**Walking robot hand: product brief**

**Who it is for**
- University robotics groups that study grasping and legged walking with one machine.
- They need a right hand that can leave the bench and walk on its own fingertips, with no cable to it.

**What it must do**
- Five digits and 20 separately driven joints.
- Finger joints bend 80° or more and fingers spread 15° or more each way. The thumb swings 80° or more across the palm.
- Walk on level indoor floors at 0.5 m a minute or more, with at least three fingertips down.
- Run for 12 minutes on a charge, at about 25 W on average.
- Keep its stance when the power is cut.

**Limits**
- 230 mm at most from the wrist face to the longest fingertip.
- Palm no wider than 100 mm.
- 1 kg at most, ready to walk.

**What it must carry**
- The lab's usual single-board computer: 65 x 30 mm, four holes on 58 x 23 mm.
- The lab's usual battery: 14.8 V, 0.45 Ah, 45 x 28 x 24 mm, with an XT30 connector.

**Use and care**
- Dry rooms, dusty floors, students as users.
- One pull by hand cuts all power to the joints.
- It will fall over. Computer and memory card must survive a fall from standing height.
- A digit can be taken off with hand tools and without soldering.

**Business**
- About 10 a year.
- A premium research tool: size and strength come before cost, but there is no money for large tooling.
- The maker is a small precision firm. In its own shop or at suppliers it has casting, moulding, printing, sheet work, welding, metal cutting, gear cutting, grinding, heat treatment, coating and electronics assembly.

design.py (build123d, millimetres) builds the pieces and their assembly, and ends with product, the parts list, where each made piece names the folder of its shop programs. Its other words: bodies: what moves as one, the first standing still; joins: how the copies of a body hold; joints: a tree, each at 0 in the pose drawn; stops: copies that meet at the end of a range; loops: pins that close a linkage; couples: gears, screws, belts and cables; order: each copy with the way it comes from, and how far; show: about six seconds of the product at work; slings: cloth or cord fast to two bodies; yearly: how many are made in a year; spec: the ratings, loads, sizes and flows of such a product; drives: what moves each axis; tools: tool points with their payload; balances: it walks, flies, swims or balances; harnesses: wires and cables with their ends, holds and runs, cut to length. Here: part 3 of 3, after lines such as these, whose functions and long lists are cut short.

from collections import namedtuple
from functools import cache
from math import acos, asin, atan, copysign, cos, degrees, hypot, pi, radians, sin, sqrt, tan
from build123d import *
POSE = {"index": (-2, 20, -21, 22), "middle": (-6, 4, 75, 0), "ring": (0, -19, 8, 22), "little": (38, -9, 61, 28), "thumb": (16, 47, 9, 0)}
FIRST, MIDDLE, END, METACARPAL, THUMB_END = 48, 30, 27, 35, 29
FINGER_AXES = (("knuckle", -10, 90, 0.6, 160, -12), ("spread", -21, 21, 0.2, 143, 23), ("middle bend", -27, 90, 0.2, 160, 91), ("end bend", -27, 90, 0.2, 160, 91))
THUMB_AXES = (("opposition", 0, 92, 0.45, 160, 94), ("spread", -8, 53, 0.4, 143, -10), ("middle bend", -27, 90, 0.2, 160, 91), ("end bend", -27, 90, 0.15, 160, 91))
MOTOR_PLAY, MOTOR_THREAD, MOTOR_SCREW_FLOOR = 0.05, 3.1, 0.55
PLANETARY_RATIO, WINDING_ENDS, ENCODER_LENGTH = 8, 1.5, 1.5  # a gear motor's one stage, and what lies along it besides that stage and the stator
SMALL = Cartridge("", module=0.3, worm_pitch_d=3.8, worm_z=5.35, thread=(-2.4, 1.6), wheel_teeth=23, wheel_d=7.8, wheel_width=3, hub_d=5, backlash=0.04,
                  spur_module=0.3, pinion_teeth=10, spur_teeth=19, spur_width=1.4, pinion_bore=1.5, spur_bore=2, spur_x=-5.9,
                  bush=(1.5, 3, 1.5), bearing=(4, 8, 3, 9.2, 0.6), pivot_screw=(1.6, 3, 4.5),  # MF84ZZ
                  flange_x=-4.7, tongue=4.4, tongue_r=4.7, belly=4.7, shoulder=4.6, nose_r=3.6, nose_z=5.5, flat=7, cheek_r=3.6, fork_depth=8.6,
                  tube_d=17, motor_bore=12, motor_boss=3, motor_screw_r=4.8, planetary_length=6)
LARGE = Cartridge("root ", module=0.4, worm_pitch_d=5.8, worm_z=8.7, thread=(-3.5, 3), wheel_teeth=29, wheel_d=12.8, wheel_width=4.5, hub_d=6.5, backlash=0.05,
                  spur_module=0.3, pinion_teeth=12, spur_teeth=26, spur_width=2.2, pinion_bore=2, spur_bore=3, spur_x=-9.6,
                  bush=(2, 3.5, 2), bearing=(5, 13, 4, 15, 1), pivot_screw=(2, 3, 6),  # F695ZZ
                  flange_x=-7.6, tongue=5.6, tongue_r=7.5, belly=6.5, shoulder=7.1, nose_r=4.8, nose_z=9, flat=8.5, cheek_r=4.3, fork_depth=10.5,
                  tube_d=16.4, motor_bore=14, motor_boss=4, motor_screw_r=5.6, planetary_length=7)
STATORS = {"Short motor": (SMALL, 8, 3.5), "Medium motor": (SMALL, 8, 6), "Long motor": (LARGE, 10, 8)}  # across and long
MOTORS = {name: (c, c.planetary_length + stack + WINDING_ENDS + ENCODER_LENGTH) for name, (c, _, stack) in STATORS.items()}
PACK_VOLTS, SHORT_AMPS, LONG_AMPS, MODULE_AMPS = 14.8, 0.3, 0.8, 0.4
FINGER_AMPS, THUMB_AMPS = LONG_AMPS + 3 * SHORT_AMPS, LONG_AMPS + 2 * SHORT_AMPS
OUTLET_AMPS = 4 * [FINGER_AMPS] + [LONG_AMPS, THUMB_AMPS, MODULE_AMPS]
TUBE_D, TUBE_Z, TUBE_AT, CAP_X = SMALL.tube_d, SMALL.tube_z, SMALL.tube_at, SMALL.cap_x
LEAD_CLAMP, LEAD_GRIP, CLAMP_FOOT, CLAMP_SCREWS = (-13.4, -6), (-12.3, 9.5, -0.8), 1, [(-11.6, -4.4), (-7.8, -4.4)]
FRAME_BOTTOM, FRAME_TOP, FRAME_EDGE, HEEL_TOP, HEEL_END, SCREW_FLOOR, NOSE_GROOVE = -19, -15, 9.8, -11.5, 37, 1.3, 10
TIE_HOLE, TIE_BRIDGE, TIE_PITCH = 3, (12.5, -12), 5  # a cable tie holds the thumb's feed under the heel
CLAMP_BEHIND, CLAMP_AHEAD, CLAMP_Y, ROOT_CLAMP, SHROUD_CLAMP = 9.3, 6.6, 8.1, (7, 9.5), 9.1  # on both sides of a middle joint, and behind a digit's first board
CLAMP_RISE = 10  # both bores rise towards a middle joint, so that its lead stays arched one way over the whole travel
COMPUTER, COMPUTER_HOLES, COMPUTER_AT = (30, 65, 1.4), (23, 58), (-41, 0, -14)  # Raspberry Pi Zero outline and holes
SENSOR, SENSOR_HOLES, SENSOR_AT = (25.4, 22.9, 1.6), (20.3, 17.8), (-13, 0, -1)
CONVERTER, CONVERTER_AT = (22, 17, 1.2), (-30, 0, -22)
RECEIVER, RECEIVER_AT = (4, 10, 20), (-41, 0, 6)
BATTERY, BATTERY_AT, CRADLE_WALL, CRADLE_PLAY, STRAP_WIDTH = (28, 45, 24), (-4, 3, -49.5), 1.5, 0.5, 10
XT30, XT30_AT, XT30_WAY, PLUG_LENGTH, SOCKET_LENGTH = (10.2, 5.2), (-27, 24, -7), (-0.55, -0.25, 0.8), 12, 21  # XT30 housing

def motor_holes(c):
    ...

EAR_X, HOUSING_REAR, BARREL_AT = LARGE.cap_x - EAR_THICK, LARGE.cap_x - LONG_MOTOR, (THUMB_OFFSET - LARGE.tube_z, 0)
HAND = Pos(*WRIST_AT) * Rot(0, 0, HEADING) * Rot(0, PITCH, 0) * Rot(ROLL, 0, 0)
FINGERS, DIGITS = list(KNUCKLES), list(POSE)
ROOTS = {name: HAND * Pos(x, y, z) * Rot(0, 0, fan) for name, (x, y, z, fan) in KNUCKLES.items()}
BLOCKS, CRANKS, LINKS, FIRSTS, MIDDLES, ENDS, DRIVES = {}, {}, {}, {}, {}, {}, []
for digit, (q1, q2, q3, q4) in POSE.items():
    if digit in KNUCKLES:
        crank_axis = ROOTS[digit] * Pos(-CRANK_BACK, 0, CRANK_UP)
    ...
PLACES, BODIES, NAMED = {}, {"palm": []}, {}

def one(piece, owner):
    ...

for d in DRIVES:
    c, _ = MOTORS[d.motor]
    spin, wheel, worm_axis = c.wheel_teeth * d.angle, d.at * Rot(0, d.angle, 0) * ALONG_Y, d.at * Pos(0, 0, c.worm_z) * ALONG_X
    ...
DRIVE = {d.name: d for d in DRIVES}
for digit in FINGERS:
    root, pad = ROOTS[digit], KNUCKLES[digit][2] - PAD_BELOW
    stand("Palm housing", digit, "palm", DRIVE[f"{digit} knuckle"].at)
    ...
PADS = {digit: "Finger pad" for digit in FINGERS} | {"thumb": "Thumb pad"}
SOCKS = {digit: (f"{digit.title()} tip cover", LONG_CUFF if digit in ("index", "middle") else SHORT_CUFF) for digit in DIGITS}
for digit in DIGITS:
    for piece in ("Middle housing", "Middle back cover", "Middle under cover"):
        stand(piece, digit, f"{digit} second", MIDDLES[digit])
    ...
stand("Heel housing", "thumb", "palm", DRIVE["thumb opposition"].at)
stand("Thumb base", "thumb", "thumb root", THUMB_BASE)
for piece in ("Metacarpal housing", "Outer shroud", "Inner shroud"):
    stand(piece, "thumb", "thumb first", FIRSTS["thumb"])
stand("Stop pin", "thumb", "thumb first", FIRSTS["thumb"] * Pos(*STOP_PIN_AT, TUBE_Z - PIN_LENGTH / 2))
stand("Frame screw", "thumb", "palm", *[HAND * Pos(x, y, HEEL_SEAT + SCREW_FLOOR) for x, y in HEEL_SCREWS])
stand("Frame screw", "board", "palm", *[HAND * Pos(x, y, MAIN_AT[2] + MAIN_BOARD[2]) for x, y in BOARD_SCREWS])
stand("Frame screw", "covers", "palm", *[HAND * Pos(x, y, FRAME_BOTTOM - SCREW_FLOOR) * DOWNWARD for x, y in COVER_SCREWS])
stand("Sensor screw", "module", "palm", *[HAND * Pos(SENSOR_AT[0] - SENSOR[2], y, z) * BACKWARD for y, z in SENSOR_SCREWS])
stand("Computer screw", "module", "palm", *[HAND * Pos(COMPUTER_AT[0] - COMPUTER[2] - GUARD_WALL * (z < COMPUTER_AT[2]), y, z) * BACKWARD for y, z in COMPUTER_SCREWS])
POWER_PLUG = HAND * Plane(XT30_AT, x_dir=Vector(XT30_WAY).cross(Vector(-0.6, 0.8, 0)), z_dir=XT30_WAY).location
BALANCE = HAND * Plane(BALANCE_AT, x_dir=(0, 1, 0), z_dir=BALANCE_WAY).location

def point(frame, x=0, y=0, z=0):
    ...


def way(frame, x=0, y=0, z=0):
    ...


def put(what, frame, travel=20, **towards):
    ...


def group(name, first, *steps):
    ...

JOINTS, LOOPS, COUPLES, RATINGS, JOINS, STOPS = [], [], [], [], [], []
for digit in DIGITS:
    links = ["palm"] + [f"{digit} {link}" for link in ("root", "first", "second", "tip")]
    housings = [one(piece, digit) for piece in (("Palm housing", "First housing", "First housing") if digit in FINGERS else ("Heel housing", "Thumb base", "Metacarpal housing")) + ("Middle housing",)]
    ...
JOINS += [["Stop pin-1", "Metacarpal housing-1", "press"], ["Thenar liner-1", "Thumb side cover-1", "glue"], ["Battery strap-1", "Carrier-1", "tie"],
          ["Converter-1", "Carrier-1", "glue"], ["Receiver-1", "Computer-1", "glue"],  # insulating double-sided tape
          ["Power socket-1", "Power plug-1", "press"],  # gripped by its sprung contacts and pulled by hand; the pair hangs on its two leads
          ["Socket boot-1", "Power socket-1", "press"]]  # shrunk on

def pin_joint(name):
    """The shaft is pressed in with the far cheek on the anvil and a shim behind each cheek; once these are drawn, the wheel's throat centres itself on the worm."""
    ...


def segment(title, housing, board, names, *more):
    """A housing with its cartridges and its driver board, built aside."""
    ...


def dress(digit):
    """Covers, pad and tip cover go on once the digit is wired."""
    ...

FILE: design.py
def digit_steps(digit):
    first, middle = FIRSTS[digit], MIDDLES[digit]
    spread, bend, end = (f"{digit} {axis}" for axis in ("spread", "middle bend", "end bend"))
    steps = segment(f"{digit} second", one("Middle housing", digit), one("Driver board", end), [end], put(one("Short heat sink", digit), middle, z=1),
                    put(one("End link", digit), ENDS[digit], x=1), *pin_joint(end))
    outer = [put(f"@{digit} second", middle, x=1), *pin_joint(bend)]
    if digit == "thumb":
        steps += segment("thumb first", "Metacarpal housing-1", one("Driver board", bend), [bend], put("Stop pin-1", first, z=1), *outer)
        steps += segment("thumb", "Thumb base-1", one("Driver board", spread), [spread], put("@thumb first", first, x=1), *pin_joint(spread))
        steps += segment("thumb drive", "Heel housing-1", one("Driver board", "thumb opposition"), ["thumb opposition"],
                         put("@thumb", THUMB_BASE, y=1), *pin_joint("thumb opposition"), *dress(digit))
        return steps + [put("@thumb drive", HAND, 40, z=-1), put(NAMED["Frame screw", digit], HAND, z=1)]
    knuckle, root = f"{digit} knuckle", ROOTS[digit]
    left, right = NAMED["Knuckle bearing", digit]
    steps.append(group(f"{digit} bracket", one("Knuckle bracket", digit), *[{"put": [ring], "path": [way(root, y=-4 * side), way(root, x=15)]} for ring, side in ((left, 1), (right, -1))]))
    steps.append(group(f"{digit} link", one("Knuckle link", digit), put(NAMED["Link bush", digit], root, y=1)))
    steps += segment(f"{digit} drive", one("Palm housing", digit), one("Driver board", knuckle), [knuckle], put(one("Crank", digit), root, x=0.3, z=1), *pin_joint(knuckle))
    steps += segment(digit, one("First housing", digit), one("Twin driver board", digit), [spread, bend], put(one("Long heat sink", digit), first, z=1), *outer,
                     put(one("Knuckle block", digit), BLOCKS[digit], x=-1), *pin_joint(spread), put(f"@{digit} link", BLOCKS[digit], x=-1), put(one("Link pin", digit), root, y=-1),
                     put(f"@{digit} bracket", root, x=-1), put(one("Knuckle pin", digit), root, y=-1), put(one("Set screw", digit), BLOCKS[digit], 6, x=-1),
                     put(f"@{digit} drive", root, 30, x=-1), put(one("Crank pin", digit), root, y=-1),
                     put(one("Lead clamp", digit), root, y=1), put(NAMED["Clamp screw", digit], root, y=1), *dress(digit))
    return steps + [put(f"@{digit}", HAND, 40, z=1), put(NAMED["Frame screw", digit], HAND, 8, z=-1)]


ORDER = [{"put": ["Palm frame-1"]}, put([pin for digit in FINGERS for pin in NAMED["Dowel", digit]], HAND, z=1)]
ORDER += [step for digit in FINGERS[::-1] + ["thumb"] for step in digit_steps(digit)]
ORDER += [put("Main board-1", HAND, 30, z=1), put(NAMED["Frame screw", "board"], HAND, z=1)]
ORDER += [group("lined cover", "Thumb side cover-1", {"put": ["Thenar liner-1"], "path": [way(HAND, y=-7), way(HAND, x=8), way(HAND, y=-55)]}), {"put": ["@lined cover"], "path": [way(HAND, -6, 1), way(HAND, y=70)]},
          {"put": ["Little side cover-1"], "path": [way(HAND, -2, -3), way(HAND, y=-50)]},
          put(NAMED["Frame screw", "covers"], HAND, 18, z=-1),
          group("module", "Carrier-1", put("Inertial board-1", HAND, 40, x=-1), put(NAMED["Sensor screw", "module"], HAND, 40, x=-1), put("Converter-1", HAND, x=-1)),
          put("@module", HAND, 60, x=-1), put(["Wrist screw-1", "Wrist screw-2"], HAND, z=1),
          group("computer", "Computer-1", put("Receiver-1", HAND, x=1)), put("@computer", HAND, x=-1), put("Card guard-1", HAND, x=-1), put(NAMED["Computer screw", "module"], HAND, x=-1),
          put(["Battery-1", "Balance plug-1"], HAND, 40, z=-1), {"put": ["Battery strap-1"], "in_place": "wound"}, put("Power plug-1", HAND, y=1),
          group("socket", "Power socket-1", put("Socket boot-1", POWER_PLUG, z=-1)), put("@socket", POWER_PLUG, 6, z=-1)]


# ---- Wiring
# Rails: pack 14.8 V, 9.4 A with every drive at its rating, through the XT30 pair (the hard stop) and the main board's 12 A fuse; 5 V, 1 A from the converter
# to computer and receiver; 3.3 V from the computer to the inertial board. Each finger takes 14.8 V, ground and a one-wire bus from one outlet of the main board,
# the thumb from two, and passes them from driver board to driver board. An outlet has a 3 A plug and a slow 2.5 A fuse: a finger takes 1.7 A with all four
# drives at their rating, and 2.8 A for seconds at their peak. Each motor's phases and encoder are soldered straight into its driver board.

def socket(board, ref, frame=None, **towards):
    return {"board": board, "ref": ref} | ({"out": way(frame, **towards)} if frame else {})


def outlet(number):
    return socket("Main board-1", f"J{number}") | {"keyed": "a label with the outlet's number"}


def lands(on, at, out, row, by="solder", **more):
    return {"on": on, "by": by, "at": point(HAND, *at), "out": way(HAND, *out), "row": way(HAND, *row), **more}


def clamped(by, frame, *at, rise=0):
    return {"by": by, "at": point(frame, *at), "along": way(frame * Rot(0, -rise, 0), x=1), "after": by}


def tied(to, frame, at, **towards):
    return {"tie": to, "at": point(frame, *at), "along": way(frame, **towards)}


def path(frame, *spots):
    return [point(frame, *spot) for spot in spots]


EARLY = {"after": NAMED["Frame screw", "board"][-1]}  # before the palm covers go on
FINE_WIRE = "AWG30 PTFE flex"  # for leads under 40 long, which their pads cool until the outlet's fuse blows
ARCHES = {"index": 3.8, "middle": 1, "ring": 2.1, "little": 1.1, "thumb": 2.1}  # how high a middle lead stands in this stance


def bus_lead(name, after, start, end, route, amps, bus="BUS", size="AWG28 PTFE flex", **holds):
    supply = f"VBAT{start['ref'][1]}>VBAT" if start["board"] == "Main board-1" else "VBAT"
    wires = [[net, f"a.{pin}", f"b.{pin}", f"{size} {colour}", load] for pin, (net, colour, load) in enumerate(((supply, "brown", amps), ("GND", "black", amps), (bus, "grey", 0.01)), 1)]
    runs = [["a", *route, "b"]]
    if "h" in holds:  # sleeved between its two holds, where it rubs on the open knuckle
        g, h = route.index("g"), route.index("h")
        runs = [["a", *route[:g + 1]], {"via": route[g:h + 1], "cover": "sleeve"}, [*route[h:], "b"]]
    return {"name": name, "after": after, "ends": {"a": start, "b": end}, "holds": holds, "runs": runs, "wires": wires}


def middle_lead(digit, after, near, far):
    """Arches over the middle joint's pivot; the covers clamp it on both sides, so that its solder joints don't move."""
    bend, middle = DRIVE[f"{digit} middle bend"].at, MIDDLES[digit]
    return bus_lead(f"{digit.title()} middle lead", after, socket(near, "J2", bend, x=1, y=0.22, z=-0.55), socket(far, "J1", middle, x=-1, y=0.22, z=-0.6), [2.25, "c", 16.8, point(bend, -1.2, CLAMP_Y, ARCHES[digit]), "e", 2.1], SHORT_AMPS, size=FINE_WIRE,
                    c=clamped(one("First back cover" if digit in FINGERS else "Outer shroud", digit), bend, -CLAMP_BEHIND, CLAMP_Y, rise=CLAMP_RISE),
                    e=clamped(one("Middle back cover", digit), middle, CLAMP_AHEAD, CLAMP_Y, rise=-CLAMP_RISE))


HARNESSES, FEED_WIRE, FEED_LENGTHS = [], "AWG26 flex", {"index": 24, "middle": 20, "ring": 14, "little": 24}
for k, digit in enumerate(FINGERS, 1):
    root, first, pinned = ROOTS[digit], FIRSTS[digit], one("Crank pin", digit)
    near, twin, far = one("Driver board", f"{digit} knuckle"), one("Twin driver board", digit), one("Driver board", f"{digit} end bend")
    HARNESSES += [bus_lead(f"{digit.title()} feed", EARLY["after"], outlet(k + 1), socket(near, "J1", root, x=-1), [FEED_LENGTHS[digit]], FINGER_AMPS, f"BUS{k}>BUS", FEED_WIRE),
                  bus_lead(f"{digit.title()} knuckle lead", pinned, socket(near, "J2", root, x=0.3, y=1), socket(twin, "J1", first, x=-1, y=0.3, z=-0.2),
                           [35, *path(root, (-33, 9, 6), (-24, 9.3, 1), (-18, 9.4, -1)), "g", 33, point(root, -5, 9.7, -0.5), point(first, -2.5, 10, -0.5), "h", 4.8], 3 * SHORT_AMPS,
                           g=clamped(one("Lead clamp", digit), root, *LEAD_GRIP), h=clamped(one("First back cover", digit), first, *ROOT_CLAMP)),
                  middle_lead(digit, pinned, twin, far)]
heel, base, metacarpal, last = (one("Driver board", f"thumb {axis[0]}") for axis in THUMB_AXES)
first, pinned = FIRSTS["thumb"], one("Root pivot screw", "thumb opposition")
HARNESSES += [
    bus_lead("Heel feed", EARLY["after"], outlet(6), socket(heel, "J1", HAND, y=-1), [52, *path(HAND, (22, -23, 4), (25, -30, -10), (31, -31, -22))], LONG_AMPS, "BUS5>BUS", FEED_WIRE),
    bus_lead("Thumb feed", EARLY["after"], outlet(7), socket(base, "J1", THUMB_BASE, x=-1), [50, *path(HAND, (12, -20, 5), (12, -25, -10), (12.5, -21, -20)), "g", 29, "k", 15],
             THUMB_AMPS, "BUS5>BUS", g=tied("Palm frame-1", HAND, (*TIE_BRIDGE, FRAME_BOTTOM - 0.9), y=1), k=tied("Thumb base-1", THUMB_BASE, (-9.5, 6, 1), y=1, z=0.4)),
    bus_lead("Thumb spread lead", pinned, socket(base, "J2", THUMB_BASE, x=1, z=0.1), socket(metacarpal, "J1", first, x=-1, y=0.22, z=-0.5), [4.4, "s", 31.5, *path(first, (-3, 5, 9), (4, 9, 5)), "t", 2.2], 2 * SHORT_AMPS, size=FINE_WIRE,
             s=tied("Thumb base-1", THUMB_BASE, (9.7, BARREL_AT[0], 9.2), x=1), t=clamped("Outer shroud-1", first, SHROUD_CLAMP, CLAMP_Y)),
    middle_lead("thumb", pinned, metacarpal, last)]


def header(*pins):
    """Wires soldered into the computer's 40-pin header, from underneath; 2.54 pitch, pin 1 at the card's end."""
    spots = {str(pin): (COMPUTER_AT[0], COMPUTER_HOLES[0] / 2 + 1.27 * (-1) ** pin, COMPUTER_AT[2] + 2.54 * ((pin - 1) // 2 - 9.5)) for pin in pins}
    middle = [sum(values) / len(pins) for values in zip(*spots.values())]
    return lands("Computer-1", middle, (1, 0, 0), (0, 0, 1), pins={pin: point(HAND, *at) for pin, at in spots.items()})


def thin_wires(*rows):
    return [[net, a, b, f"AWG28 silicone {colour}", amps] for net, a, b, colour, amps in rows]


def pack_wires(a, b):
    return [["PACK", f"{a}.2", f"{b}.2", "AWG20 silicone red", sum(OUTLET_AMPS)], ["GND", f"{a}.1", f"{b}.1", "AWG20 silicone black", sum(OUTLET_AMPS)]]


CONVERTER_FACE = CONVERTER_AT[0] - CONVERTER[2]
HARNESSES += [
    {"name": "Power lead", "after": "Power plug-1",
     "ends": {"xt": {"on": "Power plug-1", "drawn": "Power plug-1", "by": "XT30", "at": point(POWER_PLUG, z=PLUG_LENGTH), "out": way(POWER_PLUG, z=1)}, "main": socket("Main board-1", "J1") | EARLY},
     "holds": {"t": {"tie": "Carrier-1", "at": point(HAND, -20, -17, 16), "along": way(HAND, 1, 0, -0.2)}},
     "runs": [{"via": ["xt", 90, *path(HAND, (-43, 20, 15), (-50, 11, 26), (-50, -2, 29), (-40, -15, 23)), "t"], "cover": "braid"}, {"via": ["t", 42, *path(HAND, (-4, -19, 7), (5, -17, 2)), "main"], "cover": "sleeve"}],
     "wires": pack_wires("xt", "main")},
    {"name": "Pack lead", "after": "@socket",
     "ends": {"pack": lands("Battery-1", (BATTERY_AT[0] - 6, BATTERY_AT[1] + BATTERY[1] / 2, BATTERY_AT[2] + 2), (0, 1, 0), (1, 0, 0), "lead"),
              "xt": {"on": "Power socket-1", "drawn": "Power socket-1", "by": "XT30", "at": point(POWER_PLUG, z=-SOCKET_LENGTH), "out": way(POWER_PLUG, z=-1)}},
     "runs": [["pack", 32, "xt"]], "wires": pack_wires("pack", "xt")},
    {"name": "Balance lead", "after": "Battery-1",  # for the charger
     "ends": {"pack": lands("Battery-1", (BATTERY_AT[0] - 6, BATTERY_AT[1] + BATTERY[1] / 2, BATTERY_AT[2] - 8), (0, 1, 0), (1, 0, 0), "lead"),
              "xh": {"on": "Balance plug-1", "drawn": "Balance plug-1", "by": "JST XH 5", "at": point(BALANCE), "out": way(BALANCE, z=1), "row": way(BALANCE, x=1)}},
     "runs": [["pack", 50, *path(HAND, (-18, 34, -56), (-30, 31, -49)), "xh"]],
     "wires": thin_wires(*[(f"CELL{k}", f"pack.{k + 1}", f"xh.{k + 1}", "red" if k else "black", 0.5) for k in range(5)])},
    {"name": "Module lead", "after": "Card guard-1",
     "ends": {"main": socket("Main board-1", "J8") | EARLY, "dc": lands("Converter-1", (CONVERTER_FACE - 3, CONVERTER[0] / 2, CONVERTER_AT[2] + 4), (0, 1, 0), (0, 0, 1), "JST XH 2"), "pi": header(8, 10)},
     "holds": {"y": {"tie": "Carrier-1", "at": point(HAND, -17, 13, -14), "along": way(HAND, -1)}},
     "runs": [["main", 45, *path(HAND, (6, 17, 3), (-6, 18, -6)), "y"], ["y", 30, point(HAND, -28, 22, -16), "dc"], ["y", 33, point(HAND, -26, 17, -25), "pi"]],
     "wires": thin_wires(("VBAT8>VBAT", "main.1", "dc.1", "red", 0.4), ("GND", "main.2", "dc.2", "black", 0.4), ("TX", "main.3", "pi.10", "white", 0.01), ("RX", "main.4", "pi.8", "white", 0.01))},
    {"name": "Computer supply", "after": "Card guard-1",
     "ends": {"dc": lands("Converter-1", (CONVERTER_FACE, -4, CONVERTER_AT[2] - 7), (0, 0, -1), (0, 1, 0), pitch=2.54), "pi": header(4, 6)},
     "runs": [{"via": ["dc", 95, *path(HAND, (-31, -5, -52), (-36, 0, -63), (-32, 9, -66), (-28, 17, -55), (-30, 18, -41)), "pi"], "cover": "sleeve"}],
     "wires": thin_wires(("+5V", "dc.1", "pi.4", "red", 1), ("GND", "dc.2", "pi.6", "black", 1))},
    {"name": "Sensor lead", "after": "Card guard-1",
     "ends": {"imu": lands("Inertial board-1", (SENSOR_AT[0] - SENSOR[2] - 1.5, SENSOR[0] / 2, SENSOR_AT[2]), (0, 1, 0), (0, 0, 1), "JST SH 4"), "pi": header(17, 19, 20, 21)},
     "runs": [["imu", 34, point(HAND, -23, 17, -6), "pi"]],  # I2C in software on GPIO 10 and 9, as the sensor stretches the clock
     "wires": thin_wires(("GND", "imu.1", "pi.20", "black", 0.02), ("+3V3", "imu.2", "pi.17", "red", 0.02), ("SDA", "imu.3", "pi.19", "blue", 0.01), ("SCL", "imu.4", "pi.21", "yellow", 0.01))},
    {"name": "Receiver lead", "after": "Receiver-1",
     "ends": {"rx": lands("Receiver-1", (RECEIVER_AT[0] + 2, *RECEIVER_AT[1:]), (0, 0, -1), (0, 1, 0), "lead"), "pi": lands("Computer-1", (COMPUTER_AT[0], -10, -3), (0, 1, 0), (0, 0, 1), pitch=1.5)},
     "runs": [["rx", 15, "pi"]],  # to the USB test pads
     "wires": thin_wires(("+5V", "rx.1", "pi.1", "red", 0.05), ("D-", "rx.2", "pi.2", "white", 0.01), ("D+", "rx.3", "pi.3", "green", 0.01), ("GND", "rx.4", "pi.4", "black", 0.05))}]


# Rows are seconds, then the angles of index, middle, ring, little finger and thumb

SETTLE = [
    (1.05, (-8, 20, 89, 36), (-5, -2, 80, 1), (7, -20, 89, 36), (43, -14, 57, 26), (7, 49, 31, 4)),  # index and ring curl
    (0.35, (9, 16, 82, 23), (-3, -12, 80, 1), (43, -14, 68, 23), (49, -21, 51, 21), (4, 49, 51, -2)),  # and are set down
    (0.3, (10, 7, 84, 23), (-2, -20, 76, 4), (44, -20, 64, 23), (76, -10, 49, 35), (2, 46, 57, 6)),  # the little finger lifts
    (0.3, (9, 7, 84, 23), (-3, -20, 74, 5), (43, -20, 67, 17), (89, 9, 22, 14), (1, 45, 57, 8)),  # and is set down under the wrist
    (0.2, (5, 20, 79, 23), (-6, -8, 74, 5), (36, -9, 74, 22), (86, 18, 24, 15), (4, 46, 36, 12)),  # the weight goes off the thumb
    (0.2, (5, 20, 79, 22), (-6, -8, 74, 5), (37, -9, 73, 23), (88, 17, 23, 14), (0, 53, 39, 15)),  # the thumb lifts
    (0.35, (7, 16, 84, 17), (-5, -13, 75, 5), (40, -13, 71, 22), (89, 14, 20, 18), (3, 41, 73, 4)),  # and is set down further in
]
STRIDE = [
    (0.2, (-8, 15, 89, 25), (-5, -16, 71, 7), (24, -19, 85, 26), (83, 12, 28, 21), (3, 37, 78, 1)),  # index and ring lift
    (0.2, (-5, 8, 72, 21), (-6, -14, 65, 12), (19, -15, 75, 20), (77, 14, 34, 24), (0, 32, 78, 0)),  # and step
    (0.2, (-2, 3, 78, 23), (-3, -20, 71, 10), (27, -20, 77, 8), (89, 9, 20, 20), (8, 42, 85, -12)),  # all five push
    (0.25, (2, 8, 82, 21), (-10, -20, 46, 14), (33, -18, 72, 19), (79, 10, 40, 31), (10, 52, 73, 3)),  # middle and little lift
    (0.2, (1, 8, 81, 21), (-5, -16, 58, 14), (30, -17, 72, 23), (72, 10, 45, 14), (8, 47, 75, 3)),  # and step
    (0.2, (1, 20, 80, 15), (-7, -6, 64, 14), (31, -7, 77, 21), (79, 20, 34, 14), (7, 52, 67, -1)),  # all five push
    (0.2, (5, 20, 80, 21), (-6, -8, 73, 6), (37, -9, 74, 21), (87, 17, 23, 15), (0, 51, 83, 7)),  # the thumb lifts
    (0.2, (7, 16, 84, 17), (-5, -13, 75, 5), (40, -13, 71, 22), (89, 14, 20, 18), (3, 41, 73, 4)),  # and steps
]


def move(seconds, *stance):
    axes = lambda digit: FINGER_AXES if digit in FINGERS else THUMB_AXES
    return {"move": {f"{digit} {axis[0]}": to - drawn for digit, angles in zip(DIGITS, stance) for axis, to, drawn in zip(axes(digit), angles, POSE[digit])}, "seconds": seconds}


def made(material, finish, *names):
    return {name: {"folder": name.lower().replace(" ", "_"), "material": material, "finish": finish} for name in names}


def wafer_screw(d, pitch, length, grams):
    return {"bought": f"wafer head screw M{d}x{length}, thread lock", "finish": "blackened steel", "grams": grams, "threads": [{"male": True, "d": d, "pitch": pitch, "from": [0, 0, 0], "to": [0, 0, -length]}]}


def bush(sizes, grams):
    return {"bought": f"plain bearing, bronze bush {sizes}", "material": "phosphor bronze", "finish": "bronze", "grams": grams}


def motor_unit(name, watts, torque):
    (c, stator_d, stack), (_, length) = STATORS[name], MOTORS[name]
    return (f"brushless gear motor {c.motor_bore} x {length:g}, built to order, stator {stator_d} x {stack}, {PACK_VOLTS} V {watts} W, "
            f"{PLANETARY_RATIO}:1 planetary in one stage, {torque} N m, with magnetic encoder")


SHORT, MEDIUM, LONG = motor_unit("Short motor", 4.5, 0.017), motor_unit("Medium motor", 6, 0.023), motor_unit("Long motor", 12, 0.04)
PACK = "lithium-polymer battery 4S 14.8 V 0.45 Ah 45C with protection, thermistor and balance lead"
MOTOR_THREADS = {c: [{"male": False, "d": 1.6, "pitch": 0.35, "from": [0, y, z], "to": [-MOTOR_THREAD, y, z]} for y, z in motor_holes(c)] for c in (SMALL, LARGE)}

product = {
    "name": "Walking robot hand",
    "yearly": 10,
    "pieces": {
        **made("aluminium 7075-T6", "aluminium", "Gear head", "Root gear head", "Gear cap", "Root gear cap", "Knuckle bracket", "First housing", "Middle housing", "Metacarpal housing", "End link"),
        **made("aluminium 7075-T6", "black anodised", "Thumb base", "Palm housing", "Heel housing"),
        **made("aluminium 6061-T6", "black anodised", "Palm frame"),
        **made("aluminium 6063-T6", "black anodised", "Long heat sink", "Short heat sink"),
        **made("stainless steel 303", "stainless steel", "Knuckle block"),
        **made("stainless steel 420", "stainless steel", "Worm", "Root worm"),
        **made("alloy steel 42CrMo4", "nickel", "Crank"),  # crank and shafts are used as sold, at 30 HRC
        **made("stainless steel 304", "stainless steel", "Knuckle link"),
        **made("alloy steel 42CrMo4", "blackened steel", "Joint shaft", "Root joint shaft"),
        **made("alloy steel 42CrMo4", "blackened steel", "Worm wheel"),  # hardened, tempered softer than its worm, and phosphated
        **made("phosphor bronze", "bronze", "Root worm wheel"),
        **made("case-hardening steel 16MnCr5", "blackened steel", "Pinion", "Spur gear", "Root pinion", "Root spur gear"),
        **made("bearing steel 100Cr6", "steel", "Thrust pad"),
        **made("PET", "clear", "Board insulator"),
        **made("FR4", "#c8861e plastic", "Driver board", "Twin driver board"),
        **made("FR4", "green plastic", "Main board"),
        **made("PA12", "#303032 plastic", "First back cover", "First under cover", "Middle back cover", "Middle under cover", "Outer shroud", "Inner shroud", "Thumb side cover", "Little side cover"),
        **made("PA12", "#121213 plastic", "Thenar liner", "Carrier", "Card guard", "Lead clamp"),
        **made("rubber NBR", "black rubber", "Finger pad", "Thumb pad"),
        "Short motor": {"bought": SHORT, "finish": "steel", "grams": 7, "threads": MOTOR_THREADS[SMALL]},
        "Short motor shaft": {"bought": SHORT, "finish": "steel", "grams": 0.07},
        "Medium motor": {"bought": MEDIUM, "finish": "steel", "grams": 8.5, "threads": MOTOR_THREADS[SMALL]},
        "Medium motor shaft": {"bought": MEDIUM, "finish": "steel", "grams": 0.07},
        "Long motor": {"bought": LONG, "finish": "steel", "grams": 14, "threads": MOTOR_THREADS[LARGE]},
        "Long motor shaft": {"bought": LONG, "finish": "steel", "grams": 0.16},
        "Worm bearing": bush("1.5 x 3 x 1.5", 0.07),
        "Root worm bearing": bush("2 x 3.5 x 2", 0.11),
        "Knuckle bearing": bush("2 x 4 x 2.5, flanged", 0.29),
        "Link bush": bush("2 x 3.5 x 3", 0.17),
        "Joint bearing": {"bought": "flanged ball bearing MF84ZZ 4 x 8 x 3", "finish": "steel", "grams": 0.64},
        "Root joint bearing": {"bought": "flanged ball bearing F695ZZ 5 x 13 x 4", "finish": "steel", "grams": 2.7},
        "Head screw": {"bought": "ISO4762 M1.6x8"},
        "Motor screw": {"bought": "ISO4762 M1.6x3"},
        "Frame screw": {"bought": "ISO4762 M2x4", "finish": "blackened steel"},
        "Wrist screw": {"bought": "ISO7380 M3x10", "finish": "blackened steel"},
        "Sensor screw": {"bought": "TAPPING 2.2x6.5"},
        "Computer screw": {"bought": "TAPPING 2.2x9.5"},
        "Pivot screw": wafer_screw(1.6, 0.35, 3, 0.1),
        "Root pivot screw": wafer_screw(2, 0.4, 3, 0.17),
        "Clamp screw": wafer_screw(1.6, 0.35, 4, 0.08),
        "Set screw": {"bought": "ISO4026 M1.6x2"},
        "Thrust screw": {"bought": "ISO4026 M2x2", "finish": "blackened steel"},
        "Dowel": {"bought": "ISO2338 2x5"},
        "Knuckle pin": {"bought": "hardened dowel pin 2 h6 x 14, ground", "finish": "steel", "grams": 0.34},
        **{name: {"bought": "hardened oversize dowel pin 2.02 x 16, ground", "finish": "steel", "grams": 0.4} for name in ("Crank pin", "Stop pin")},
        "Link pin": {"bought": "hardened oversize dowel pin 2.02 x 8, ground", "finish": "steel", "grams": 0.2},
        **{name: {"bought": "finger cot, rubber-coated knit", "material": "fabric", "finish": "#4e4e50 rubber", "grams": 2 + cuff / 18} for name, cuff in SOCKS.values()},
        **{name: {"bought": "rubber band 1.4 wide", "material": "rubber", "finish": "#d8d8d4 rubber", "grams": 0.1} for name in ("Tip tie", "Cuff tie")},
        "Computer": {"bought": "Raspberry Pi Zero 2 W computer, 5 V 2 W, with memory card", "finish": "#5fae86 plastic", "grams": 11},
        "Inertial board": {"bought": "BNO085 inertial sensor board, 3.3 V", "finish": "#1f6b4a plastic", "grams": 2.5},
        "Converter": {"bought": "step-down converter module, 7 to 28 V in, 5 V 3 A out", "finish": "#1d4f91 plastic", "grams": 2},
        "Battery": {"bought": PACK, "finish": "#1a1a1c plastic", "grams": 50},
        "Balance plug": {"bought": PACK, "material": "PA6", "finish": "white plastic", "grams": 0.4},
        "Receiver": {"bought": "2.4 GHz gamepad receiver, USB 5 V", "finish": "#141416 plastic", "grams": 1.5},
        "Power plug": {"bought": "XT30 plug with sheath", "material": "PA6", "finish": "#f2c230 plastic", "grams": 1},
        "Power socket": {"bought": "XT30 socket with sheath", "material": "PA6", "finish": "#ecdf6a plastic", "grams": 1.2},
        "Socket boot": {"bought": "heat-shrink tube 12 x 9", "material": "PVC", "finish": "#d8391c plastic", "grams": 0.1},
        "Battery strap": {"bought": "hook-and-loop strap 10 mm", "material": "fabric", "finish": "black fabric", "grams": 0.6},
    },
    "bodies": BODIES,
    "joins": JOINS,
    "joints": JOINTS,
    "stops": STOPS,
    "loops": LOOPS,
    "couples": COUPLES,
    "drives": RATINGS,
    "slings": [[one(SOCKS[digit][0], digit), f"{digit} second", f"{digit} tip"] for digit in DIGITS],  # the knit stretches with the end joint and doesn't stop it
    "harnesses": HARNESSES,
    "balances": True,
    "order": ORDER,
    "show": [move(*step) for step in SETTLE + 2 * STRIDE],
    "tools": [{"on": one(PADS[digit], digit), "at": point(ENDS[digit], END if digit in FINGERS else THUMB_END, 0, TUBE_Z), "payload_kg": 0.27} for digit in DIGITS],  # a third of its weight on each of three tips; in this stance the little finger bears 0.39 kg, with 0.16 N m at its middle joint
    "spec": {"grams": 818, "volts": 14.8, "watts": 25, "run_hours": 0.2},  # power and running time are estimates
}
